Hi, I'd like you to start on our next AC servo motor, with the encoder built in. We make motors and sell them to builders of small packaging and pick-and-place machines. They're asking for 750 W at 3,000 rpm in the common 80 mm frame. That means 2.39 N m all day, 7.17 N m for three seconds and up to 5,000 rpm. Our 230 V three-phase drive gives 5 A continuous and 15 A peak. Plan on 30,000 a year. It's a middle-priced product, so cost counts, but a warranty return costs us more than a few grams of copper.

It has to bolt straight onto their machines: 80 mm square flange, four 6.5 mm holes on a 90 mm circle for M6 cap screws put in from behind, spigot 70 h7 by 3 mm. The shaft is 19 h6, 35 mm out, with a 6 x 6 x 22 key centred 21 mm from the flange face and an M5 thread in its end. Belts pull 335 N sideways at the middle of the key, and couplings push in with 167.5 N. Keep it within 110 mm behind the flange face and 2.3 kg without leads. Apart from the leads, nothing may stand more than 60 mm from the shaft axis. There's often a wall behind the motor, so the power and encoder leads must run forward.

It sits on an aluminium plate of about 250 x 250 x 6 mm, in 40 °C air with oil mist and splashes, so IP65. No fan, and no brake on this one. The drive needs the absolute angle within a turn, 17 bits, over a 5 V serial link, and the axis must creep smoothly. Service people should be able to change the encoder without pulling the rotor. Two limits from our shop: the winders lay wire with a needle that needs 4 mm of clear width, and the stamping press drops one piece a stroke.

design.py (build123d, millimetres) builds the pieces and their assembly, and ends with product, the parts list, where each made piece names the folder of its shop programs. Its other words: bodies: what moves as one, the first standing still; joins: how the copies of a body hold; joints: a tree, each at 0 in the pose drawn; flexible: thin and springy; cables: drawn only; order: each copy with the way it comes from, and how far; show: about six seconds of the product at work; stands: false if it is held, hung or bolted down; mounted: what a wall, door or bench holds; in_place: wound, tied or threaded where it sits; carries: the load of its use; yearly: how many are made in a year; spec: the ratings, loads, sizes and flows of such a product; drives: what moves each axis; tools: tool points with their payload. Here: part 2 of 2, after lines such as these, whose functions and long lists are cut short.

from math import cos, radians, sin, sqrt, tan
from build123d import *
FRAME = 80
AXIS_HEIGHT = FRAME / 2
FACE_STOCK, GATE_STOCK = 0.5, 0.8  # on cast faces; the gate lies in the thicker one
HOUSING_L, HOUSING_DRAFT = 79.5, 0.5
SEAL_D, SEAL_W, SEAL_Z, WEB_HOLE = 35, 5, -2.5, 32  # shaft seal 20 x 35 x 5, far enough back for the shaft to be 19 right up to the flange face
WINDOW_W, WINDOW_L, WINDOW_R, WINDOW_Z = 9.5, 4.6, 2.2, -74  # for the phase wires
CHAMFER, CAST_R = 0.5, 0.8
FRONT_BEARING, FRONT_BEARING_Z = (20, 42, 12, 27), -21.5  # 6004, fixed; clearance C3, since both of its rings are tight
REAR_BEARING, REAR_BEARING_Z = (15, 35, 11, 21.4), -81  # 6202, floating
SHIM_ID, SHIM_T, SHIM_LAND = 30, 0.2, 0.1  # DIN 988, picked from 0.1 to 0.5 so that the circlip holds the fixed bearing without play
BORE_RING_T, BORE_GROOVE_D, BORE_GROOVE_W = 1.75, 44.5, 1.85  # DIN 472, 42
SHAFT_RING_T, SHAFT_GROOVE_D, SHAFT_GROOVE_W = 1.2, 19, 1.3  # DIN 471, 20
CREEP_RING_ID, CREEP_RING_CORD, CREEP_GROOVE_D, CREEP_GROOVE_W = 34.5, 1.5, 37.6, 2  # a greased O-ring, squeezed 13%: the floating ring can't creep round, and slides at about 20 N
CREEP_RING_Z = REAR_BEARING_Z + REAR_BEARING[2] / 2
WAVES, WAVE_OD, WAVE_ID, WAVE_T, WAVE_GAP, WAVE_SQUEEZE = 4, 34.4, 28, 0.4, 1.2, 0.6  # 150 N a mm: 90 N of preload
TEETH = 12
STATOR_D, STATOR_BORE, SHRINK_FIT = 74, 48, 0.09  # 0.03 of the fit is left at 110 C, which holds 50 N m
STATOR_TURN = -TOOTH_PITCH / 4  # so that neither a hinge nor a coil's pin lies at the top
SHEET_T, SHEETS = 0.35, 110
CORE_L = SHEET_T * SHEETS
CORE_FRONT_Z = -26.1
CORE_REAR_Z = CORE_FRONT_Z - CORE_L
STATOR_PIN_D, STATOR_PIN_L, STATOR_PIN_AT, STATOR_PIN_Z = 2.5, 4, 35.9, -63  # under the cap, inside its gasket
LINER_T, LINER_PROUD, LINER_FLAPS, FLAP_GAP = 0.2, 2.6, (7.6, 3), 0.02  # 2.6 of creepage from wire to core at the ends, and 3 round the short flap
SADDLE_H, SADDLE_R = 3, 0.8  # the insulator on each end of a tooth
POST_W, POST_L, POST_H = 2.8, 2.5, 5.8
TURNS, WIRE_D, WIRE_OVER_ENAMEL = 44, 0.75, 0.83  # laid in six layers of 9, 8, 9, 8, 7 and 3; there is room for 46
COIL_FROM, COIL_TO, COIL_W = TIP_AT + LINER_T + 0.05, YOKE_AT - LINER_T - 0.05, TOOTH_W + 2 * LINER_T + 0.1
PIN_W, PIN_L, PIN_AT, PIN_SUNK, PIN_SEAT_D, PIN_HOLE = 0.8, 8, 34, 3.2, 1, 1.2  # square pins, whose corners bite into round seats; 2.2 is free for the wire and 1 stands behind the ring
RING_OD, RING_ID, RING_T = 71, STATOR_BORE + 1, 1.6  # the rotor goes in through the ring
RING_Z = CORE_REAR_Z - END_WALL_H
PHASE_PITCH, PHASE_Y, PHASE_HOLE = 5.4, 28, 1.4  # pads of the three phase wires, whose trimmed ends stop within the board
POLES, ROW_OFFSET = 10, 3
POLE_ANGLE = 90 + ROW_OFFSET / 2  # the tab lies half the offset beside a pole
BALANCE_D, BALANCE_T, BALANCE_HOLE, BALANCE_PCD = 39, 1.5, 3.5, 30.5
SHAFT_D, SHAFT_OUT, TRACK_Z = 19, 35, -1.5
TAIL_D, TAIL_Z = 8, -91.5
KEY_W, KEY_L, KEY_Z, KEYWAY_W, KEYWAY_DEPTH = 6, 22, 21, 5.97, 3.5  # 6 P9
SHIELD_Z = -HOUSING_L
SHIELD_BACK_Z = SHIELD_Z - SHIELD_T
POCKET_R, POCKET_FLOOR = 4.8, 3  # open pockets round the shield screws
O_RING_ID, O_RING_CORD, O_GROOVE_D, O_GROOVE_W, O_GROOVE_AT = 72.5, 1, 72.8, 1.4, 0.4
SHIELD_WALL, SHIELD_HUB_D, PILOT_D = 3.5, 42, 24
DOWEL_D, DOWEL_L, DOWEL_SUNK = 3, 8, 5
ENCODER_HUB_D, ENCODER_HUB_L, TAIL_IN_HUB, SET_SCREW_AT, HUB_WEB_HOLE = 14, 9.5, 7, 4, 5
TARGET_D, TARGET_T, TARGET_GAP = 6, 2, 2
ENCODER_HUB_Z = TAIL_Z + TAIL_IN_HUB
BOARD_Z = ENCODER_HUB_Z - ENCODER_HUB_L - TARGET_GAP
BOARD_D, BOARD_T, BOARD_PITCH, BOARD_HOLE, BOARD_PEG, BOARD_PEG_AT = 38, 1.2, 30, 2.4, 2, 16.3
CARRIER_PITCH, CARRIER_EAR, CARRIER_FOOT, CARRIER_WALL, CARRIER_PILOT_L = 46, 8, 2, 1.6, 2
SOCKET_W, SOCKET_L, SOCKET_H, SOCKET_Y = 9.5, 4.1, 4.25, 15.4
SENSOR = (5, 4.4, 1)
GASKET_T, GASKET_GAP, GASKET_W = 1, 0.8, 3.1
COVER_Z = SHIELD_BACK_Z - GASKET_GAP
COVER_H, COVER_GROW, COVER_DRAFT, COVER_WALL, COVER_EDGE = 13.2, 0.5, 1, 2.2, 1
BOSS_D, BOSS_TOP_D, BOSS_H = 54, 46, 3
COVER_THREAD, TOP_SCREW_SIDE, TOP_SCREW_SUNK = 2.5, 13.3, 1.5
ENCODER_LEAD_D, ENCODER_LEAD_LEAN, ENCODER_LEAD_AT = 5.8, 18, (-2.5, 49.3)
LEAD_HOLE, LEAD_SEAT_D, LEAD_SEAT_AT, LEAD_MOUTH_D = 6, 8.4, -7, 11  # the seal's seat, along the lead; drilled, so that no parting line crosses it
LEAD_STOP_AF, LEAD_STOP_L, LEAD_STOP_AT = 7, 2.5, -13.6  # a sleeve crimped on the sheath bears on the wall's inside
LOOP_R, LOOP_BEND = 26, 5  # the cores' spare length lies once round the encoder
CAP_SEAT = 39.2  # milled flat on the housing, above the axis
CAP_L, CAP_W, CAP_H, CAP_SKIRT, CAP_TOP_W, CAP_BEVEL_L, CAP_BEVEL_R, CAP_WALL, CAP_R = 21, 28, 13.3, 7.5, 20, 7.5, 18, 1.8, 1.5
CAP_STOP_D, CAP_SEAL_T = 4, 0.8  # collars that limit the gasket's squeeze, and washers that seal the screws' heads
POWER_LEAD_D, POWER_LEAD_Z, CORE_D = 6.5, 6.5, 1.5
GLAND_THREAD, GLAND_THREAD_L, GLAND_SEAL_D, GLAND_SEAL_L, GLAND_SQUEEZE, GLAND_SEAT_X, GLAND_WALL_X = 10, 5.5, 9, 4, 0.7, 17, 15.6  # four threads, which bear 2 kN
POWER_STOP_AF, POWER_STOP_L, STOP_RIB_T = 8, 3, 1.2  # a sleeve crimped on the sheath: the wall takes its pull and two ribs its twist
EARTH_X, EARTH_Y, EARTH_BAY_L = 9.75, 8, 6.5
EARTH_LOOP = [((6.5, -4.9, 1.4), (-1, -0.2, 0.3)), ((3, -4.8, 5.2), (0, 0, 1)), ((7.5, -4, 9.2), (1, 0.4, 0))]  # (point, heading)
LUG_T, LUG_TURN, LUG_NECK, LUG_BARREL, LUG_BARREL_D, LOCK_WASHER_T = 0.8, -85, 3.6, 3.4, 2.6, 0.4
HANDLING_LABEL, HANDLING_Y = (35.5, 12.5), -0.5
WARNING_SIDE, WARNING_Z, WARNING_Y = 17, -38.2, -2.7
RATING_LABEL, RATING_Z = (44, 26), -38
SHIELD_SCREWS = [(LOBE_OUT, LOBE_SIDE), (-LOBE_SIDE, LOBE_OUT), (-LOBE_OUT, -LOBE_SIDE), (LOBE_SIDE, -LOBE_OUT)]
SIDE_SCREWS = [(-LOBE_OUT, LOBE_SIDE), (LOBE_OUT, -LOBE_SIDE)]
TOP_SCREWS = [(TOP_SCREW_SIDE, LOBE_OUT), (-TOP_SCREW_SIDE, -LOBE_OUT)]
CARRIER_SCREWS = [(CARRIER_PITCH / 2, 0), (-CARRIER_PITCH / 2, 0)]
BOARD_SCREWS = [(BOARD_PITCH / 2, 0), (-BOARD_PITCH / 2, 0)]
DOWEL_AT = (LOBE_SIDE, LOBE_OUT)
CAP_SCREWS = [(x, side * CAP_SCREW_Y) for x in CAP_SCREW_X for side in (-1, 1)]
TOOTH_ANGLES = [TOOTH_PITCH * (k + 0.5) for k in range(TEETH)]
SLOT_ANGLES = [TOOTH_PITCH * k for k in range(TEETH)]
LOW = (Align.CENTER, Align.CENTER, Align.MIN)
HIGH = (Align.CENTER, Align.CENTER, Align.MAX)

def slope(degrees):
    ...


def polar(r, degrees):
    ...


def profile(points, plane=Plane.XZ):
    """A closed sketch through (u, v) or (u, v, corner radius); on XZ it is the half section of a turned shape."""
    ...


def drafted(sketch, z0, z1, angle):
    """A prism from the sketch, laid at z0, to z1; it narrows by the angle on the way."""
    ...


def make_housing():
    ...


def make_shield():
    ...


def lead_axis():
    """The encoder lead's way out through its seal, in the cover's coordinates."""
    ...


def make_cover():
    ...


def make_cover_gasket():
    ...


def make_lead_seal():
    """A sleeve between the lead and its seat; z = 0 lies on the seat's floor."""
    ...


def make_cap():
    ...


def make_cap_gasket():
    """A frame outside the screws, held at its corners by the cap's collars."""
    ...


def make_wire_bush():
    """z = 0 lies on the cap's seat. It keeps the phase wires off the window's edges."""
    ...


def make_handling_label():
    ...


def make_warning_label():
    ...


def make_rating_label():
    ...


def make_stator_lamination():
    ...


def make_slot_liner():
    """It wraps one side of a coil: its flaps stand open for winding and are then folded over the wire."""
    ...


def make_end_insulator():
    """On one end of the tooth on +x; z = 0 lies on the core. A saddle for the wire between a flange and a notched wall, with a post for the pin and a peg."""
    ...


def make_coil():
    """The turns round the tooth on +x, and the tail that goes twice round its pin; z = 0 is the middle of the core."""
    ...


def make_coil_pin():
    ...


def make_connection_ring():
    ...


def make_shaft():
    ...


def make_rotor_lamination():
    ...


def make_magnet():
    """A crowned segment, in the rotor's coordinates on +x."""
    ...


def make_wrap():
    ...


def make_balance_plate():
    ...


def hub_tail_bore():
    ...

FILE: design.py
def hub_magnet_bore():
    r = TARGET_D / 2 + 0.03
    return [(r + 0.3, -ENCODER_HUB_L), (r, 0.3 - ENCODER_HUB_L), (r, TARGET_T - ENCODER_HUB_L), (HUB_WEB_HOLE / 2, TARGET_T - ENCODER_HUB_L)]


def make_encoder_hub():
    r = ENCODER_HUB_D / 2
    with BuildPart() as hub:
        revolve(profile([*hub_tail_bore(), *hub_magnet_bore()[::-1], (r - CHAMFER, -ENCODER_HUB_L), (r, CHAMFER - ENCODER_HUB_L), (r, -CHAMFER), (r - CHAMFER, 0)]), Axis.Z)
        with Locations([Pos(0, 0, -SET_SCREW_AT) * Rot(0, 0, a) * Rot(0, 90, 0) for a in (0, 90)]):
            Cylinder(3 / 2, r + 1, align=LOW, mode=Mode.SUBTRACT)  # M3
    return hub.part


def make_carrier():
    """z = 0 lies on the shield. A cup with a pilot, two ears, and two bosses and a peg for the board."""
    high, r = SHIELD_BACK_Z - BOARD_Z, BOARD_D / 2
    pilot = PILOT_D / 2 - 0.04
    with BuildPart() as carrier:
        revolve(profile([(pilot - CARRIER_WALL, CARRIER_PILOT_L), (pilot - 0.4, CARRIER_PILOT_L), (pilot, CARRIER_PILOT_L - 0.4), (pilot, 0), (r + 0.2, 0), (r, -high),
                         (r - CARRIER_WALL, -high), (r - CARRIER_WALL - 0.15, -CARRIER_FOOT, 0.6), (pilot - CARRIER_WALL - 0.1, -CARRIER_FOOT)]), Axis.Z)
        with BuildSketch(mode=Mode.PRIVATE) as ears:
            SlotCenterToCenter(CARRIER_PITCH, CARRIER_EAR)
            Circle(r - 1, mode=Mode.SUBTRACT)
        add(drafted(ears.sketch, 0, -CARRIER_FOOT, 1))
        with BuildSketch(mode=Mode.PRIVATE) as bosses:
            with PolarLocations(BOARD_PITCH / 2 + 0.5, 2):
                SlotOverall(6, 5)
            with Locations((0, -BOARD_PEG_AT - 0.2)):
                SlotOverall(3.6, 3, rotation=90)
        add(drafted(bosses.sketch, -1, -high, 0.7))
        with Locations((0, -BOARD_PEG_AT, -high)):
            Cone(BOARD_PEG / 2 - 0.15, BOARD_PEG / 2 - 0.05, BOARD_T, align=HIGH)
        with Locations([(x, y, -high) for x, y in BOARD_SCREWS]):
            Cone(1.8 / 2, 1.66 / 2, 6.5, align=LOW, mode=Mode.SUBTRACT)
        with Locations(CARRIER_SCREWS):
            Hole(3.4 / 2, CARRIER_FOOT)
        with BuildSketch(mode=Mode.PRIVATE) as gap:  # for the plug
            with Locations((0, r)):
                Rectangle(SOCKET_W + 3, 10)
        add(drafted(gap.sketch, -4, -high - 1, -2), mode=Mode.SUBTRACT)
    return carrier.part


def make_encoder_board():
    with BuildPart() as board:
        with BuildSketch():
            Circle(BOARD_D / 2)
            with Locations(BOARD_SCREWS):
                Circle(BOARD_HOLE / 2, mode=Mode.SUBTRACT)
            with Locations((0, -BOARD_PEG_AT)):
                Circle(BOARD_PEG / 2, mode=Mode.SUBTRACT)
        extrude(amount=BOARD_T)
    return board.part


# ---------------------------------------------------------------- bought parts

def inner_ring(bore, outside, width, over):
    with BuildPart() as ring:
        Cylinder(over / 2, width, align=LOW)
        Hole(bore / 2, width)
        fillet(ring.faces().filter_by(GeomType.CYLINDER).sort_by(SortBy.AREA)[0].edges().filter_by(GeomType.CIRCLE), 0.6)
    return ring.part


def outer_ring(bore, outside, width, over):
    r0, r1, r2 = over / 2 + 0.1, outside / 2 - 3, outside / 2
    with BuildPart() as ring:
        revolve(profile([(r0, 0.3), (r1, 0.3), (r1, 0), (r2, 0, 0.6), (r2, width, 0.6), (r1, width), (r1, width - 0.3), (r0, width - 0.3)]), Axis.Z)
    return ring.part


def circlip(groove, width, t, lug):
    """A retaining ring in its groove; width and lug are negative for a ring in a bore. It is of even width"""
    r = groove / 2
    with BuildPart() as ring:
        with BuildSketch():
            Circle(max(r, r + width))
            Circle(min(r, r + width), mode=Mode.SUBTRACT)
            with Locations([polar(r + lug / 2, 90 + a) for a in (-12, 12)]):
                Circle(abs(lug) / 2 - 0.05)
                Circle(0.9, mode=Mode.SUBTRACT)
            with Locations((0, r)):
                Rectangle(r * 0.2, 14, mode=Mode.SUBTRACT)
        extrude(amount=t)
    return ring.part


def make_wave_washer():
    """At its free height, WAVE_SQUEEZE more than the gap that it presses in."""
    swing = (WAVE_GAP + WAVE_SQUEEZE - WAVE_T) / 2
    rims = [Edge.make_spline([Vector(*polar(d / 2, a), swing * (1 + cos(radians(WAVES * a)))) for a in range(0, 360, 9)], periodic=True) for d in (WAVE_ID, WAVE_OD)]
    with BuildPart() as washer:
        add(Solid.extrude(Face.make_surface_from_curves(*rims), (0, 0, WAVE_T)))
    return washer.part


def make_shaft_seal():
    """Its open side and sprung lip are at z = 0; grease lies between that lip and the second."""
    r0, r1 = FRONT_BEARING[0] / 2, SEAL_D / 2
    with BuildPart() as seal:
        revolve(profile([(r1, 0.4), (r1, SEAL_W, 0.4), (r0 - 0.1, SEAL_W), (r0 - 0.1, SEAL_W - 0.3), (r0 + 1, SEAL_W - 1.1), (r0 + 0.8, 2.8), (r0 - 0.2, 1.2), (r0 + 0.8, 0.5), (r0 + 2, 0.5),
                         (r0 + 2.2, SEAL_W - 1.4, 0.6), (r1 - 1.5, SEAL_W - 1.4, 0.6), (r1 - 1.5, 0), (r1 - 0.3, 0)]), Axis.Z)
    return seal.part


def o_ring(bore, cord):
    with BuildPart() as ring:
        Torus((bore + cord) / 2, cord / 2)
    return ring.part


def stop_sleeve(across_flats, length, lead):
    """As crimped: a hexagon that sinks 0.25 into the sheath all round. z = 0 is the face that bears."""
    with BuildPart() as sleeve:
        with BuildSketch():
            RegularPolygon(across_flats / 2, 6, major_radius=False)
            Circle(lead / 2 - 0.25, mode=Mode.SUBTRACT)
        extrude(amount=-length)
    return sleeve.part


def make_key():
    with BuildPart() as key:
        with BuildSketch():
            SlotOverall(KEY_L, KEY_W)
        extrude(amount=KEY_W)
        chamfer(key.faces().filter_by(Axis.Z).edges(), 0.3)
    return key.part


def socket_screw(d, length, head, key):
    with BuildPart() as screw:
        revolve(profile([(0, d), (head / 2, d, d / 10), (head / 2, 0), (d / 2, 0), (d / 2, d / 8 - length), (d * 3 / 8, -length), (0, -length)]), Axis.Z)
        with BuildSketch(Plane.XY.offset(d)):
            RegularPolygon(key / 2, 6, major_radius=False)
        extrude(amount=-0.55 * d, mode=Mode.SUBTRACT)
    return screw.part


def pan_screw(d, length, head, high, tip=None):
    tip = tip or d / 8
    with BuildPart() as screw:
        revolve(profile([(0, high), (head / 2, high, high * 0.55), (head / 2, 0), (d / 2, 0), (d / 2, tip - length), (max(d / 2 - tip, 0.2), -length), (0, -length)]), Axis.Z)
        with BuildSketch(Plane.XY.offset(high)):
            Rectangle(head / 2, d / 5)
            Rectangle(d / 5, head / 2)
        extrude(amount=-0.55 * high, mode=Mode.SUBTRACT)
    return screw.part


def make_set_screw():
    with BuildPart() as screw:
        Cylinder(3 / 2, 3, align=HIGH)
        chamfer(screw.edges().sort_by(Axis.Z)[0], 0.36)
        with BuildSketch():
            RegularPolygon(1.5 / 2, 6, major_radius=False)
        extrude(amount=-1.2, mode=Mode.SUBTRACT)
    return screw.part


def washer(bore, outside, t):
    with BuildPart() as ring:
        Cylinder(outside / 2, t, align=LOW)
        Hole(bore / 2, t)
    return ring.part


def pin(d, length):
    with BuildPart() as body:
        Cylinder(d / 2, length, align=LOW)
        chamfer(body.edges().filter_by(GeomType.CIRCLE), 0.2)
    return body.part


def make_gland_screw():
    """z = 0 is the face that presses the seal."""
    with BuildPart() as screw:
        Cylinder(GLAND_THREAD / 2, 4.5, align=LOW)
        chamfer(screw.edges().sort_by(Axis.Z)[0], 0.6)
        with BuildSketch(Plane.XY.offset(4.5)):
            RegularPolygon(11 / 2, 6, major_radius=False)
        extrude(amount=2.8)
        Hole(POWER_LEAD_D / 2 + 0.15, 8)
    return screw.part


def lug_barrel():
    return Plane((LUG_NECK, 0, LUG_BARREL_D / 2 + 0.1), x_dir=(0, 1, 0), z_dir=(1, 0, 0))


def make_earth_lug():
    with BuildPart() as lug:
        with BuildSketch():
            Circle(5.5 / 2)
            Rectangle(LUG_NECK + 0.6, 2.2, align=(Align.MIN, Align.CENTER))
            Circle(3.2 / 2, mode=Mode.SUBTRACT)
        extrude(amount=LUG_T)
        with Locations(lug_barrel()):
            Cylinder(LUG_BARREL_D / 2, LUG_BARREL, align=LOW)
            with Locations((0, 0, 0.8)):
                Cylinder(CORE_D / 2, LUG_BARREL, align=LOW, mode=Mode.SUBTRACT)
    return lug.part


def make_angle_sensor():
    with BuildPart() as chip:
        Box(*SENSOR, align=LOW)
        with GridLocations(0.65, SENSOR[1] + 1, 8, 2):
            Box(0.25, 1.1, 0.4, align=LOW)
    return chip.part


def make_board_socket():
    """Side entry, its mouth toward +y."""
    with BuildPart() as socket:
        Box(SOCKET_W, SOCKET_L, SOCKET_H, align=LOW)
        with Locations((0, 0.8, 0.6)):
            Box(7.6, SOCKET_L, 3, align=LOW, mode=Mode.SUBTRACT)
    return socket.part


def make_board_plug():
    with BuildPart() as plug:
        with Locations((0, 0.8 - SOCKET_L / 2, 0.65)):
            Box(7.5, 5.7, 2.9, align=(Align.CENTER, Align.MIN, Align.MIN))
        with Locations((0, SOCKET_L / 2 + 1.3, 3.55)):  # latch
            Box(3.5, 2.2, 1.2, align=LOW)
    return plug.part


def lead_plug(columns, rows, pitch=4.14, length=24):
    """A keyed crimp housing with a latch; the lead enters at x = 0, and it lies on z = 0."""
    w, h = columns * pitch + 1.5, rows * pitch + 1.5
    with BuildPart() as plug:
        Box(length - 9, w, h, align=(Align.MIN, Align.CENTER, Align.MIN))
        chamfer(plug.edges().filter_by(Axis.X), 0.6)
        with BuildSketch(Plane.YZ.offset(length - 9)):
            with Locations((0, h / 2)):
                with GridLocations(pitch, pitch, columns, rows):
                    RectangleRounded(pitch - 0.6, pitch - 0.6, 0.9)
                    Circle(1.1, mode=Mode.SUBTRACT)
        extrude(amount=9)
        extrude(profile([(4, h), (4, h + 2.6), (length - 4, h + 2.6), (length - 3, h + 0.8), (length - 6, h + 0.8), (length - 6, h + 1.6), (8, h + 1.6), (8, h)]), 2, both=True)
    return plug.part


# ---------------------------------------------------------------- places

MOTOR = Location(Plane((0, 0, AXIS_HEIGHT), x_dir=(0, 1, 0), z_dir=(1, 0, 0)))
CAP = Pos(-HOUSING_L, 0, AXIS_HEIGHT + CAP_SEAT + GASKET_GAP)
LUG = Pos(EARTH_X - HOUSING_L, EARTH_Y, AXIS_HEIGHT + CAP_SEAT) * Rot(0, 0, LUG_TURN)
OUTLET = MOTOR * Pos(0, 0, COVER_Z) * Location(lead_axis())
REARWARD = Rot(180, 0, 0)
POWER_PLUG = Pos(34, 84, 0) * Rot(0, 0, 130)
ENCODER_PLUG = Pos(58, 98, 0) * Rot(0, 0, 115)


def at(z, x=0, y=0, angle=0):
    """A place on the motor: its station, its offset across the axis, and its turn about it."""
    return MOTOR * Pos(x, y, z) * Rot(0, 0, angle)


def on_stator(z, angle=0):
    return at(z, angle=STATOR_TURN + angle)


def on_side(side, z, y):
    """A place on the housing's drafted side."""
    return Pos(z, side * (FRAME / 2 - (GATE_STOCK - z) * slope(HOUSING_DRAFT)), AXIS_HEIGHT + y) * Rot(0, 0, side * HOUSING_DRAFT) * Rot(-side * 90, 0, 0)


def spot(place, x=0, y=0, z=0):
    return list((place * Pos(x, y, z)).position)


def way(place, x=0, y=0, z=0):
    return list((Vector(spot(place, x, y, z)) - place.position).normalized())


def cable(d, finish, *points):
    return {"d": d, "finish": finish, "through": [["frame", list(p), list(Vector(heading).normalized())] for p, heading in points]}


def power_cables():
    """The sheath from the plug to its stop sleeve, and its four cores. The earth core lies in a loop with 20 to spare, so that it is the last to come taut."""
    end, step, bend = GLAND_WALL_X - POWER_STOP_L - 0.2, CORE_D / 2 + 0.05, 3 * CORE_D
    z, drop = spot(CAP, z=POWER_LEAD_Z)[2], RING_Z - RING_T - CORE_D / 2
    sheath = cable(POWER_LEAD_D, "black rubber", ((end - HOUSING_L, 0, z), (1, 0, 0)), ((-46, 0, z), (1, 0, 0)), ((-31, 0, 90.6), (1, 0, 0.5)), ((-6, 0, 97.8), (1, 0, 0)),
                   ((34, 14, 76), (0.5, 0.45, -0.75)), ((46, 44, 26), (0, 0.6, -0.8)), (spot(POWER_PLUG, z=4.9), way(POWER_PLUG, 1)))
    phases = [cable(CORE_D, colour + " plastic", (spot(CAP, end, y, POWER_LEAD_Z + dz), (-1, lean, 0)), ((drop + bend, lane, z + dz), (-1, 0, 0)), ((drop, lane, z + dz - bend), (0, 0, -1)),
                    ((drop, lane, AXIS_HEIGHT + STATOR_D / 2), (0, 0, -1)), (spot(on_stator(drop), side * PHASE_PITCH, PHASE_Y), (0, fan, -1)))
              for colour, side, y, dz, lean, lane, fan in (("red", -1, -step, -step, 0, -step, -0.2), ("white", 0, step, step, 0, step, 0.6), ("black", 1, step, -step, 0.6, 3 * step, 1.4))]
    barrel = LUG * Location(lug_barrel())
    earth = cable(CORE_D, "green plastic", (spot(barrel, z=0.8), way(barrel, z=1)), (spot(barrel, z=LUG_BARREL), way(barrel, z=1)),
                  *((spot(CAP, *p), heading) for p, heading in EARTH_LOOP), (spot(CAP, end, -step, POWER_LEAD_Z + step), (1, 0.6, -0.4)))
    return [sheath, *phases, earth]


def encoder_cables():
    """The sheath from its stop sleeve to the plug, and its two pairs and drain wire, which go once round the encoder to the board's plug."""
    up, end = way(OUTLET, z=1), LEAD_STOP_AT - LEAD_STOP_L - 0.5
    sheath = cable(ENCODER_LEAD_D, "black rubber", (spot(OUTLET, z=end), up), (spot(OUTLET), up), ((-75.5, -2, 100.6), (1, 0, 0.4)), ((-50.5, 0, 105.4), (1, 0, 0.1)), ((0, 0, 107.6), (1, 0, 0)),
                   ((50, 18, 82), (0.5, 0.45, -0.75)), ((64, 54, 28), (0, 0.6, -0.8)), (spot(ENCODER_PLUG, z=4.9), way(ENCODER_PLUG, 1)))
    z, plug_y = BOARD_Z + 2.1, SOCKET_Y + 4.45
    loop = [at(z - 0.6, LOOP_BEND + 1, LOOP_R + 1.5, -100), *(at(z - 0.6, *polar(LOOP_R, a), a - 180) for a in range(45, -226, -45)), at(z, -LOOP_BEND, plug_y + LOOP_BEND, -90)]  # y leads on
    cores = [cable(0.9, colour + " plastic", (spot(OUTLET, 0.95 * k, z=end), way(OUTLET, z=-1)), *((spot(place, -0.95 * k), way(place, y=1)) for place in loop), (spot(at(z, 1.25 * k, plug_y)), (0, 0, -1)))
             for k, colour in enumerate(("grey", "white", "blue", "black", "red"), -2)]  # pins 5 to 1: drain wire, bus B, bus A, ground, 5 V
    return [sheath, *cores]


def coil_cables():
    """The wire that runs on from one coil of a pair to the other, above the liners."""
    links = [on_stator(CORE_REAR_Z - SADDLE_H - 1, a) for a in SLOT_ANGLES[1::2]]
    return [cable(WIRE_OVER_ENAMEL, "copper", *((spot(link, COIL_TO - 1, side * 1.8), way(link, y=1)) for side in (-1, 1))) for link in links]


def copies(name, count, first=1):
    return [f"{name}-{k}" for k in range(first, first + count)]


def put(names, origin, travel):
    return {"put": [names] if isinstance(names, str) else names, "from": list(origin), "travel": travel}


if __name__ == "__main__":
    stator_sheet, rotor_sheet, liner, insulator, coil, coil_pin = make_stator_lamination(), make_rotor_lamination(), make_slot_liner(), make_end_insulator(), make_coil(), make_coil_pin()
    magnet, plate, set_screw = make_magnet(), make_balance_plate(), make_set_screw()
    shield_screw, side_screw, top_screw, carrier_screw = socket_screw(4, 12, 7, 3), socket_screw(2.5, 20, 4.5, 2), socket_screw(2.5, 16, 4.5, 2), socket_screw(3, 6, 5.5, 2.5)
    cap_screw, board_screw, thin_washer = pan_screw(2.5, 12, 5, 2.1), pan_screw(2.2, 6.5, 4.2, 1.8, 1.7), washer(2.7, 6, 0.5)
    cap_seal = washer(2.6, 5, CAP_SEAL_T)
    cover_back, squeeze = COVER_Z - COVER_H, (GASKET_T - GASKET_GAP) / 2
    gland = CAP * Pos(GLAND_SEAT_X, 0, POWER_LEAD_Z) * Rot(0, 90, 0)
    assembly = Compound(children=[
        MOTOR * make_housing(),  # Housing-1
        at(SHIELD_Z) * make_shield(),  # Rear shield-1
        at(COVER_Z) * make_cover(),  # Encoder cover-1
        at(COVER_Z - squeeze) * make_cover_gasket(),  # Cover gasket-1
        OUTLET * Pos(0, 0, LEAD_SEAT_AT) * make_lead_seal(),  # Lead seal-1
        OUTLET * Pos(0, 0, LEAD_STOP_AT) * stop_sleeve(LEAD_STOP_AF, LEAD_STOP_L, ENCODER_LEAD_D),  # Encoder lead stop-1
        CAP * make_cap(),  # Power cap-1
        CAP * Pos(0, 0, -GASKET_GAP - squeeze) * make_cap_gasket(),  # Cap gasket-1
        Pos(WINDOW_Z, 0, AXIS_HEIGHT + CAP_SEAT) * make_wire_bush(),  # Wire bush-1
        gland * washer(POWER_LEAD_D, GLAND_SEAL_D, GLAND_SEAL_L),  # Gland seal-1
        gland * Pos(0, 0, GLAND_SEAL_L - GLAND_SQUEEZE) * Rot(0, 0, 30) * make_gland_screw(),  # Gland screw-1
        gland * Pos(0, 0, GLAND_WALL_X - GLAND_SEAT_X - 0.1) * stop_sleeve(POWER_STOP_AF, POWER_STOP_L, POWER_LEAD_D),  # Power lead stop-1
        *[on_stator(CORE_REAR_Z + k * SHEET_T) * stator_sheet for k in range(SHEETS)],  # Stator lamination
        *[on_stator(CORE_REAR_Z - LINER_PROUD, a) * liner for a in TOOTH_ANGLES],  # Slot liner
        *[on_stator(CORE_FRONT_Z + LINER_PROUD, a) * REARWARD * liner for a in TOOTH_ANGLES],  # Slot liner
        Pos(STATOR_PIN_Z, 0, AXIS_HEIGHT + STATOR_PIN_AT) * pin(STATOR_PIN_D, STATOR_PIN_L),  # Stator pin-1
        *[on_stator(CORE_FRONT_Z, a) * insulator for a in TOOTH_ANGLES],  # End insulator
        *[on_stator(CORE_REAR_Z, a) * REARWARD * insulator for a in TOOTH_ANGLES],  # End insulator
        *[on_stator(CORE_REAR_Z + CORE_L / 2, a) * coil for a in TOOTH_ANGLES],  # Coil
        *[on_stator(CORE_REAR_Z - POST_H + PIN_SUNK - PIN_L, a) * Pos(PIN_AT, 0) * coil_pin for a in TOOTH_ANGLES],  # Coil pin
        on_stator(RING_Z - RING_T) * make_connection_ring(),  # Connection ring-1
        MOTOR * make_shaft(),  # Shaft-1
        Pos(KEY_Z, 0, AXIS_HEIGHT + SHAFT_D / 2 - KEYWAY_DEPTH) * make_key(),  # Key-1
        *[at(CORE_FRONT_Z - (k + 1) * SHEET_T) * rotor_sheet for k in range(SHEETS // 2)],  # Rotor lamination
        *[at(CORE_FRONT_Z - k * SHEET_T) * Rot(0, 180, 0) * rotor_sheet for k in range(SHEETS // 2, SHEETS)],  # Rotor lamination
        *[at(CORE_FRONT_Z - (row + 1) * CORE_L / 2, angle=POLE_ANGLE - ROW_OFFSET * row + k * 360 / POLES) * magnet for row in range(2) for k in range(POLES)],  # Magnet
        at(CORE_REAR_Z) * make_wrap(),  # Magnet wrap-1
        at(CORE_FRONT_Z) * plate,  # Balance plate-1
        at(CORE_REAR_Z - BALANCE_T) * plate,  # Balance plate-2
        at(FRONT_BEARING_Z) * inner_ring(*FRONT_BEARING),  # Front bearing inner-1
        at(FRONT_BEARING_Z) * outer_ring(*FRONT_BEARING),  # Front bearing outer-1
        at(REAR_BEARING_Z) * inner_ring(*REAR_BEARING),  # Rear bearing inner-1
        at(REAR_BEARING_Z) * outer_ring(*REAR_BEARING),  # Rear bearing outer-1
        at(FRONT_BEARING_Z - SHIM_T) * washer(SHIM_ID, FRONT_BEARING[1] - 0.1, SHIM_T),  # Bearing shim-1
        at(FRONT_BEARING_Z - SHIM_T - BORE_RING_T) * circlip(BORE_GROOVE_D, -3.6, BORE_RING_T, -5.9),  # Bore circlip-1
        at(FRONT_BEARING_Z + FRONT_BEARING[2]) * circlip(SHAFT_GROOVE_D, 2.3, SHAFT_RING_T, 4),  # Shaft circlip-1
        at(REAR_BEARING_Z - WAVE_GAP - WAVE_SQUEEZE / 2) * make_wave_washer(),  # Wave washer-1
        at(CREEP_RING_Z) * o_ring(CREEP_GROOVE_D - 2 * CREEP_RING_CORD, CREEP_RING_CORD),  # Bearing O-ring-1
        at(SEAL_Z) * REARWARD * make_shaft_seal(),  # Shaft seal-1
        at(SHIELD_Z + O_GROOVE_AT + O_GROOVE_W / 2) * o_ring(O_GROOVE_D, O_RING_CORD),  # O-ring-1
        at(SHIELD_Z + DOWEL_SUNK - DOWEL_L, *DOWEL_AT) * pin(DOWEL_D, DOWEL_L),  # Dowel-1
        at(ENCODER_HUB_Z) * make_encoder_hub(),  # Encoder hub-1
        at(ENCODER_HUB_Z - ENCODER_HUB_L) * pin(TARGET_D, TARGET_T),  # Encoder magnet-1
        *[at(ENCODER_HUB_Z - SET_SCREW_AT, angle=a) * Rot(0, 90, 0) * Pos(0, 0, TAIL_D / 2 + 3 - 0.01) * set_screw for a in (0, 90)],  # Set screw
        at(SHIELD_BACK_Z) * make_carrier(),  # Encoder carrier-1
        at(BOARD_Z - BOARD_T) * make_encoder_board(),  # Encoder board-1
        at(BOARD_Z) * make_angle_sensor(),  # Angle sensor-1
        at(BOARD_Z, 0, SOCKET_Y) * make_board_socket(),  # Board socket-1
        at(BOARD_Z, 0, SOCKET_Y) * make_board_plug(),  # Board plug-1
        *[at(SHIELD_Z - POCKET_FLOOR, *p) * REARWARD * shield_screw for p in SHIELD_SCREWS],  # Shield screw
        *[at(SHIELD_BACK_Z - CARRIER_FOOT, *p) * REARWARD * carrier_screw for p in CARRIER_SCREWS],  # Carrier screw
        *[at(BOARD_Z - BOARD_T, *p) * REARWARD * board_screw for p in BOARD_SCREWS],  # Board screw
        *[at(cover_back, *p) * REARWARD * thin_washer for p in SIDE_SCREWS],  # Cover washer
        *[at(cover_back - 0.5, *p) * REARWARD * thin_washer for p in SIDE_SCREWS],  # Cover spring washer
        *[at(cover_back - 1, *p) * REARWARD * side_screw for p in SIDE_SCREWS],  # Long cover screw
        *[at(cover_back + TOP_SCREW_SUNK, *p) * REARWARD * top_screw for p in TOP_SCREWS],  # Short cover screw
        *[CAP * Pos(x, y, CAP_SKIRT) * cap_seal for x, y in CAP_SCREWS],  # Cap screw seal
        *[CAP * Pos(x, y, CAP_SKIRT + CAP_SEAL_T) * cap_screw for x, y in CAP_SCREWS],  # Cap screw
        LUG * make_earth_lug(),  # Earth lug-1
        LUG * Pos(0, 0, LUG_T) * washer(3.2, 6, LOCK_WASHER_T),  # Earth washer-1
        LUG * Pos(0, 0, LUG_T + LOCK_WASHER_T) * pan_screw(3, 5, 5.6, 2.4),  # Earth screw-1
        at(cover_back - BOSS_H, 0, HANDLING_Y) * REARWARD * make_handling_label(),  # Handling label-1
        on_side(-1, WARNING_Z, WARNING_Y) * make_warning_label(),  # Warning label-1
        on_side(1, RATING_Z, 0) * make_rating_label(),  # Rating label-1
        POWER_PLUG * lead_plug(2, 2),  # Power plug-1
        ENCODER_PLUG * lead_plug(3, 2),  # Encoder plug-1
    ])

FRONT, REAR, ABOVE = (1, 0, 0), (-1, 0, 0), (0, 0, 1)
STATOR_SHEETS, ROTOR_SHEETS, MAGNETS = copies("Stator lamination", SHEETS), copies("Rotor lamination", SHEETS), copies("Magnet", 2 * POLES)
LINERS, INSULATORS, COILS, PINS = copies("Slot liner", 2 * TEETH), copies("End insulator", 2 * TEETH), copies("Coil", TEETH), copies("Coil pin", TEETH)
PACKS = {"front pack": ROTOR_SHEETS[:SHEETS // 2], "rear pack": ROTOR_SHEETS[SHEETS // 2:]}

product = {
    "name": "AC servo motor, 80 mm flange, 750 W, with encoder",
    "yearly": 30000,
    "pieces": {
        "Housing": {"folder": "housing", "material": "aluminium A380", "finish": "aluminium"},
        "Rear shield": {"folder": "rear_shield", "material": "aluminium A380", "finish": "aluminium"},
        "Encoder cover": {"folder": "encoder_cover", "material": "PBT-GF30", "finish": "black plastic"},
        "Cover gasket": {"folder": "cover_gasket", "material": "rubber NBR", "finish": "black rubber"},
        "Lead seal": {"folder": "lead_seal", "material": "rubber NBR", "finish": "black rubber"},
        "Power cap": {"folder": "power_cap", "material": "PA6-GF30 V0", "finish": "black plastic"},
        "Cap gasket": {"folder": "cap_gasket", "material": "rubber NBR", "finish": "black rubber"},
        "Wire bush": {"folder": "wire_bush", "material": "silicone", "finish": "black rubber"},
        "Stator lamination": {"folder": "stator_lamination", "material": "electrical steel M270-35A", "finish": "steel"},  # insulated on both faces with self-bonding varnish
        "Rotor lamination": {"folder": "rotor_lamination", "material": "electrical steel M270-35A", "finish": "steel"},  # insulated on both faces with self-bonding varnish
        "Slot liner": {"folder": "slot_liner", "material": "PET", "finish": "white plastic"},  # aramid-faced polyester film
        "End insulator": {"folder": "end_insulator", "material": "PPS-GF40", "finish": "#e6e0cc plastic"},
        "Connection ring": {"folder": "connection_ring", "material": "FR4"},
        "Shaft": {"folder": "shaft", "material": "steel C45", "finish": "steel"},
        "Balance plate": {"folder": "balance_plate", "material": "brass C260", "finish": "brass"},
        "Encoder hub": {"folder": "encoder_hub", "material": "brass C360", "finish": "brass"},

        "Encoder carrier": {"folder": "encoder_carrier", "material": "PBT-GF30", "finish": "dark grey plastic"},
        "Encoder board": {"folder": "encoder_board", "material": "FR4"},
        "Handling label": {"folder": "handling_label", "material": "PET", "finish": "white plastic"},
        "Warning label": {"folder": "warning_label", "material": "PET", "finish": "yellow plastic"},
        "Rating label": {"folder": "rating_label", "material": "PET", "finish": "light grey plastic"},
        # Wire and tape are bought on reels and wound here; the wound stator is varnished under vacuum
        "Coil": {"bought": f"enamelled copper winding wire {WIRE_D} mm, grade 2, class F, {TURNS} turns", "material": "copper", "finish": "copper", "grams": 19.7},
        "Coil pin": {"bought": "tinned square terminal pin 0.8 x 0.8 x 8", "material": "phosphor bronze", "finish": "tin", "grams": 0.04},
        "Magnet": {"bought": "NdFeB arc magnet N48SH, crowned, 12.1 x 19.25 x 3.5, nickel plated", "material": "steel", "finish": "nickel", "grams": 5.2},
        "Magnet wrap": {"bought": "glass banding tape 0.1 mm with resin, two layers", "material": "glass fibre", "finish": "#d9c58c plastic", "grams": 2},
        "Key": {"bought": "parallel key DIN 6885 A 6x6x22", "material": "steel", "finish": "steel", "grams": 5.8},
        "Front bearing inner": {"bought": "BEARING 6004", "clearance": "C3"},  # ordered as 6004-2RS C3
        "Front bearing outer": {"bought": "BEARING 6004", "clearance": "C3"},
        "Rear bearing inner": {"bought": "BEARING 6202"},
        "Rear bearing outer": {"bought": "BEARING 6202"},
        "Bore circlip": {"bought": "circlip DIN 472 42x1.75", "material": "spring steel", "finish": "blackened steel", "grams": 5.4, "flexible": True},
        "Shaft circlip": {"bought": "circlip DIN 471 20x1.2", "material": "spring steel", "finish": "blackened steel", "grams": 1.3, "flexible": True},
        "Wave washer": {"bought": "wave spring washer for bearing 6202, 34.4 x 28 x 0.4, 90 N at 1.2", "material": "spring steel", "finish": "blackened steel", "grams": 1, "flexible": True},
        "Bearing shim": {"bought": f"shim ring DIN 988 {SHIM_ID}x{FRONT_BEARING[1]}x{SHIM_T}", "material": "steel", "finish": "steel", "grams": 1.1},
        "Bearing O-ring": {"bought": f"ORING {CREEP_RING_ID}x{CREEP_RING_CORD}"},
        # Its sprung lip faces the load, so that oil or water from outside presses it shut.
        "Shaft seal": {"bought": "rotary shaft lip seal TC 20x35x5 FKM, two lips, greased", "material": "rubber FKM", "finish": "black rubber", "grams": 6},
        "O-ring": {"bought": f"ORING {O_RING_ID}x{O_RING_CORD}"},
        "Dowel": {"bought": f"ISO2338 {DOWEL_D}x{DOWEL_L}"},
        "Stator pin": {"bought": f"ISO2338 {STATOR_PIN_D}x{STATOR_PIN_L}"},
        "Encoder magnet": {"bought": f"NdFeB disc magnet N35SH, {TARGET_D} x {TARGET_T}, magnetised across its diameter, nickel plated", "material": "steel", "finish": "nickel", "grams": 0.42},
        "Angle sensor": {"bought": "magnetic angle sensor chip MT6835, TSSOP-16, 3.3 V", "material": "epoxy", "finish": "black plastic", "grams": 0.06},
        "Board socket": {"bought": "socket JST SM05B-GHS-TB, 5 ways, 1 A", "material": "PA6", "finish": "white plastic", "grams": 0.2},
        "Board plug": {"bought": "plug JST GHR-05V-S, 5 ways, 1 A", "material": "PA6", "finish": "white plastic", "grams": 0.15},
        "Gland seal": {"bought": "cable gland sealing ring 9 x 6.5 x 4 NBR", "material": "rubber NBR", "finish": "black rubber", "grams": 0.15},
        "Gland screw": {"bought": "cable gland pressure screw M10x1", "material": "PA6", "finish": "black plastic", "grams": 0.5,
                        "threads": [{"male": True, "d": GLAND_THREAD, "pitch": 1, "from": [0, 0, 0], "to": [0, 0, 4.5]}]},
        "Power lead stop": {"bought": "hexagon crimp sleeve for 6.5 mm cable, 8 across flats x 3", "material": "copper", "finish": "tin", "grams": 0.6},
        "Encoder lead stop": {"bought": "hexagon crimp sleeve for 5.8 mm cable, 7 across flats x 2.5", "material": "copper", "finish": "tin", "grams": 0.4},
        "Earth lug": {"bought": "ring terminal M3 for 0.75 mm2", "material": "copper", "finish": "tin", "grams": 0.3},
        "Earth washer": {"bought": "serrated lock washer DIN 6798 A M3", "material": "spring steel", "finish": "zinc steel", "grams": 0.05},
        "Earth screw": {"bought": "ISO7045 M3x5"},
        "Power plug": {"bought": "plug Mini-Universal MATE-N-LOK 172167-1, 4 ways, 600 V 9 A, with its contacts", "material": "PA6", "finish": "white plastic", "grams": 3.5},
        "Encoder plug": {"bought": "plug Mini-Universal MATE-N-LOK 172168, 6 ways, with its contacts", "material": "PA6", "finish": "black plastic", "grams": 4.5},
        # Every screw in metal but the earth screw goes in with thread locker.
        "Set screw": {"bought": "ISO4026 M3x3"},
        "Shield screw": {"bought": "ISO4762 M4x12", "finish": "blackened steel"},
        "Carrier screw": {"bought": "ISO4762 M3x6"},
        "Board screw": {"bought": "TAPPING 2.2x6.5"},
        "Cover washer": {"bought": "ISO7089 M2.5"},
        "Cover spring washer": {"bought": "DIN137 M2.5", "finish": "zinc steel"},
        "Long cover screw": {"bought": "ISO4762 M2.5x20", "finish": "blackened steel"},
        "Short cover screw": {"bought": "ISO4762 M2.5x16", "finish": "blackened steel"},
        "Cap screw seal": {"bought": f"nylon sealing washer 2.6 x 5 x {CAP_SEAL_T}", "material": "PA6", "finish": "black plastic", "grams": 0.01},
        "Cap screw": {"bought": "ISO7045 M2.5x12", "finish": "blackened steel"},
    },
    "bodies": {
        "frame": ["Housing-1"],
        "rotor": ["Shaft-1", "Key-1", *ROTOR_SHEETS, *MAGNETS, "Magnet wrap-1", *copies("Balance plate", 2), "Front bearing inner-1", "Rear bearing inner-1", "Shaft circlip-1",
                  "Encoder hub-1", "Encoder magnet-1", *copies("Set screw", 2)],
    },
    "joins": [
        *[[a, b, "glue"] for stack in (STATOR_SHEETS, *PACKS.values()) for a, b in zip(stack, stack[1:])],  # self-bonding varnish, baked
        *[[sheet, "Housing-1", "press"] for sheet in STATOR_SHEETS],  # shrunk in as one stack
        ["Stator pin-1", "Housing-1", "press"],
        *[[coil, end, "tie"] for coil, end in zip(2 * COILS, INSULATORS)],  # wound tight over both
        *[[p, end, "press"] for p, end in zip(PINS, INSULATORS[TEETH:])],
        *[[coil, p, "solder"] for coil, p in zip(COILS, PINS)],
        *[[p, "Connection ring-1", "solder"] for p in PINS],
        *[[piece, "Shaft-1", "press"] for piece in [*ROTOR_SHEETS, *copies("Balance plate", 2), "Front bearing inner-1", "Rear bearing inner-1", "Key-1"]],
        # The magnets are also glued to the core, between its ribs, and that bond carries the torque; only their bond to the wrap is listed
        *[["Magnet wrap-1", magnet, "glue"] for magnet in MAGNETS],
        ["Front bearing outer-1", "Housing-1", "press"],
        ["Rear bearing outer-1", "Bearing O-ring-1", "press"],  # the rubber's grip of about 20 N, in which the ring slides under the wave washer's 90
        ["Lead seal-1", "Encoder cover-1", "press"],
        ["Bore circlip-1", "Housing-1", "snap"],
        ["Shaft circlip-1", "Shaft-1", "snap"],
        ["Shaft seal-1", "Housing-1", "press"],
        ["Dowel-1", "Housing-1", "press"],
        ["Wire bush-1", "Housing-1", "press"],
        ["Encoder magnet-1", "Encoder hub-1", "glue"],
        ["Angle sensor-1", "Encoder board-1", "solder"],
        ["Board socket-1", "Encoder board-1", "solder"],
        ["Board plug-1", "Board socket-1", "press"],  # it latches
        ["Handling label-1", "Encoder cover-1", "glue"],
        ["Warning label-1", "Housing-1", "glue"],
        ["Rating label-1", "Housing-1", "glue"],
    ],
    "joints": [{"name": "shaft", "type": "hinge", "on": "frame", "moves": "rotor", "at": [0, 0, AXIS_HEIGHT], "axis": list(FRONT)}],
    # 0.61 N m an ampere cold and 0.57 hot, 37 V a thousand rpm, 1.55 ohm between leads; rated torque holds to 3,000 rpm, and the top speed is 5,000.
    # At 4.2 A the hot winding loses 57 W, and iron, seal and bearings 23 W: on a plate of 250 x 250 x 6 the housing rises 56 K and the winding 80 K, of class F's 105.
    "drives": [{"joint": "shaft", "by": [STATOR_SHEETS[SHEETS // 4], "Magnet-11"], "rated": 2.39, "peak": 7.17, "speed": 5000 * 6, "brake": False}],
    "tools": [{"on": "Shaft-1", "at": [KEY_Z, 0, AXIS_HEIGHT], "payload_kg": 34}],  # a motor has no payload: this is its radial shaft load of 335 N
    # Rails, all from the servo drive in its cabinet, which also holds the fuses, the overload protection and the stop circuit:
    #   U, V, W: 230 V AC class, 4.2 A rated and 13.5 A for three seconds; power plug, 4 x 0.75 mm2 lead with ETFE cores for 150 C, connection ring, twelve coils in star
    #   Earth: the fourth core, to the lug under the housing's earth screw
    #   5 V, 60 mA and RS-485: encoder plug, shielded lead, board plug, encoder board; 3.3 V from its regulator feeds sensor, controller and transceiver
    #   There is no brake and no fan.
    "cables": [*power_cables(), *encoder_cables(), *coil_cables()],
    "order": [
        {"group": "stator", "steps": [
            {"put": STATOR_SHEETS[:1]},
            *[put(sheet, FRONT, 1) for sheet in STATOR_SHEETS[1:]],
            put(LINERS[:TEETH], FRONT, 42),
            put(LINERS[TEETH:], FRONT, 45),
            put(INSULATORS[:TEETH], FRONT, 5),
            put(INSULATORS[TEETH:], REAR, 5),
            put(PINS, REAR, 6),
            # The stack is opened out straight at its hinges: the teeth then stand 19 apart, and the wire is laid in layers from a needle that has 4 of room.
            # It is closed round a mandrel and its seam is laser welded. The stack is drawn closed throughout
            {"put": COILS, "in_place": "wound"},
            put("Connection ring-1", REAR, 10)]},
        *[{"group": name, "steps": [{"put": pack[:1]}, *[put(sheet, REAR, 1) for sheet in pack[1:]]]} for name, pack in PACKS.items()],  # stacked on a keyed mandrel and baked
        {"group": "rotor", "steps": [
            {"put": ["Shaft-1"]},
            put("Balance plate-1", REAR, 70),
            put("@front pack", REAR, 70),
            put(MAGNETS[:POLES], REAR, 70),
            put("@rear pack", REAR, 50),
            put(MAGNETS[POLES:], REAR, 50),
            put("Balance plate-2", REAR, 35),
            {"put": ["Magnet wrap-1"], "in_place": "wound"},
            put(["Rear bearing inner-1", "Rear bearing outer-1"], REAR, 30)]},
        {"group": "shield", "steps": [{"put": ["Rear shield-1"]}, put("O-ring-1", FRONT, 15), put("Wave washer-1", FRONT, 20), put("Bearing O-ring-1", FRONT, 20)]},
        # Each lead is threaded through its seal, its sleeve is crimped on, and it is drawn back until the sleeve bears.
        {"group": "cap", "steps": [{"put": ["Power cap-1"]}, put("Gland seal-1", FRONT, 15), put("Power lead stop-1", (0, 0, -1), 15), put("Gland screw-1", FRONT, 15)]},
        {"group": "hub", "steps": [{"put": ["Encoder hub-1"]}, put("Encoder magnet-1", REAR, 10)]},
        {"group": "board", "steps": [{"put": ["Encoder board-1"]}, put(["Angle sensor-1", "Board socket-1"], FRONT, 10)]},
        {"group": "cover", "steps": [{"put": ["Encoder cover-1"]}, put("Lead seal-1", way(OUTLET, z=1), 15), put("Encoder lead stop-1", FRONT, 15), put("Cover gasket-1", FRONT, 10)]},
        {"put": ["Housing-1"]},
        put("Stator pin-1", ABOVE, 12),
        put("@stator", REAR, 70),  # into the housing at 160 C, its keyway on the pin all the way
        put(["Front bearing inner-1", "Front bearing outer-1"], REAR, 80),  # through the stator's bore, once the housing has cooled
        put("Bearing shim-1", REAR, 70),
        put("Bore circlip-1", REAR, 70),  # closed in a taper sleeve, and pushed home by a plunger
        put("Wire bush-1", ABOVE, 15),
        put("Cap gasket-1", ABOVE, 15),
        put("Earth lug-1", ABOVE, 15),  # on its core, while the cap lies on its side next to the seat
        put("Earth washer-1", ABOVE, 15),
        put("Earth screw-1", ABOVE, 15),
        put("@cap", ABOVE, 20),  # the phase wires go down through the window, and are soldered to the ring through the open end
        put(copies("Cap screw seal", 4), ABOVE, 15),
        put(copies("Cap screw", 4), ABOVE, 25),
        put("Dowel-1", REAR, 15),
        put("@rotor", REAR, 120),  # guided, while a sleeve backs the front bearing's inner ring
        put("Shaft circlip-1", FRONT, 50),
        put("Shaft seal-1", FRONT, 50),
        put("@shield", REAR, 30),
        put(copies("Shield screw", 4), REAR, 25),
        put("@hub", REAR, 15),
        put("Set screw-1", (0, 1, 0), 45),
        put("Set screw-2", ABOVE, 55),
        put("Encoder carrier-1", REAR, 20),
        put(copies("Carrier screw", 2), REAR, 20),
        put("@board", REAR, 15),
        put(copies("Board screw", 2), REAR, 15),
        put("Board plug-1", ABOVE, 40),  # on 170 of core, while the cover lies aside; the encoder's zero is then set over the bus
        put("@cover", REAR, 25),
        put(copies("Cover washer", 2), REAR, 10),
        put(copies("Cover spring washer", 2), REAR, 10),
        put(copies("Long cover screw", 2) + copies("Short cover screw", 2), REAR, 30),
        put("Key-1", ABOVE, 15),
        put("Handling label-1", REAR, 10),
        put("Warning label-1", (0, -1, 0), 10),
        put("Rating label-1", (0, 1, 0), 10),
        put(["Power plug-1", "Encoder plug-1"], ABOVE, 20),
    ],
    "show": [
        {"move": {"shaft": 90}, "seconds": 0.7},
        {"move": {"shaft": 270}, "seconds": 0.9},
        {"move": {"shaft": -180}, "seconds": 1.4},
        {"move": {"shaft": 1440}, "seconds": 3, "steady": True},
    ],
    "carries": [{"on": ["Shaft-1"], "newtons": 335}],
    "stands": False,
    "mounted": ["Housing-1"],
    "spec": {
        "grams": 2120,
        "volts": 230, "watts": 750, "ip": 65,
        "mates": [["Housing-1", "PCD 90"]],
        "loads": [{"joint": "shaft", "newton_metres": 7.17}, {"on": "Shaft-1", "newtons": 167.5, "way": list(REAR), "at": [SHAFT_OUT, 0, AXIS_HEIGHT]}],
    },
}
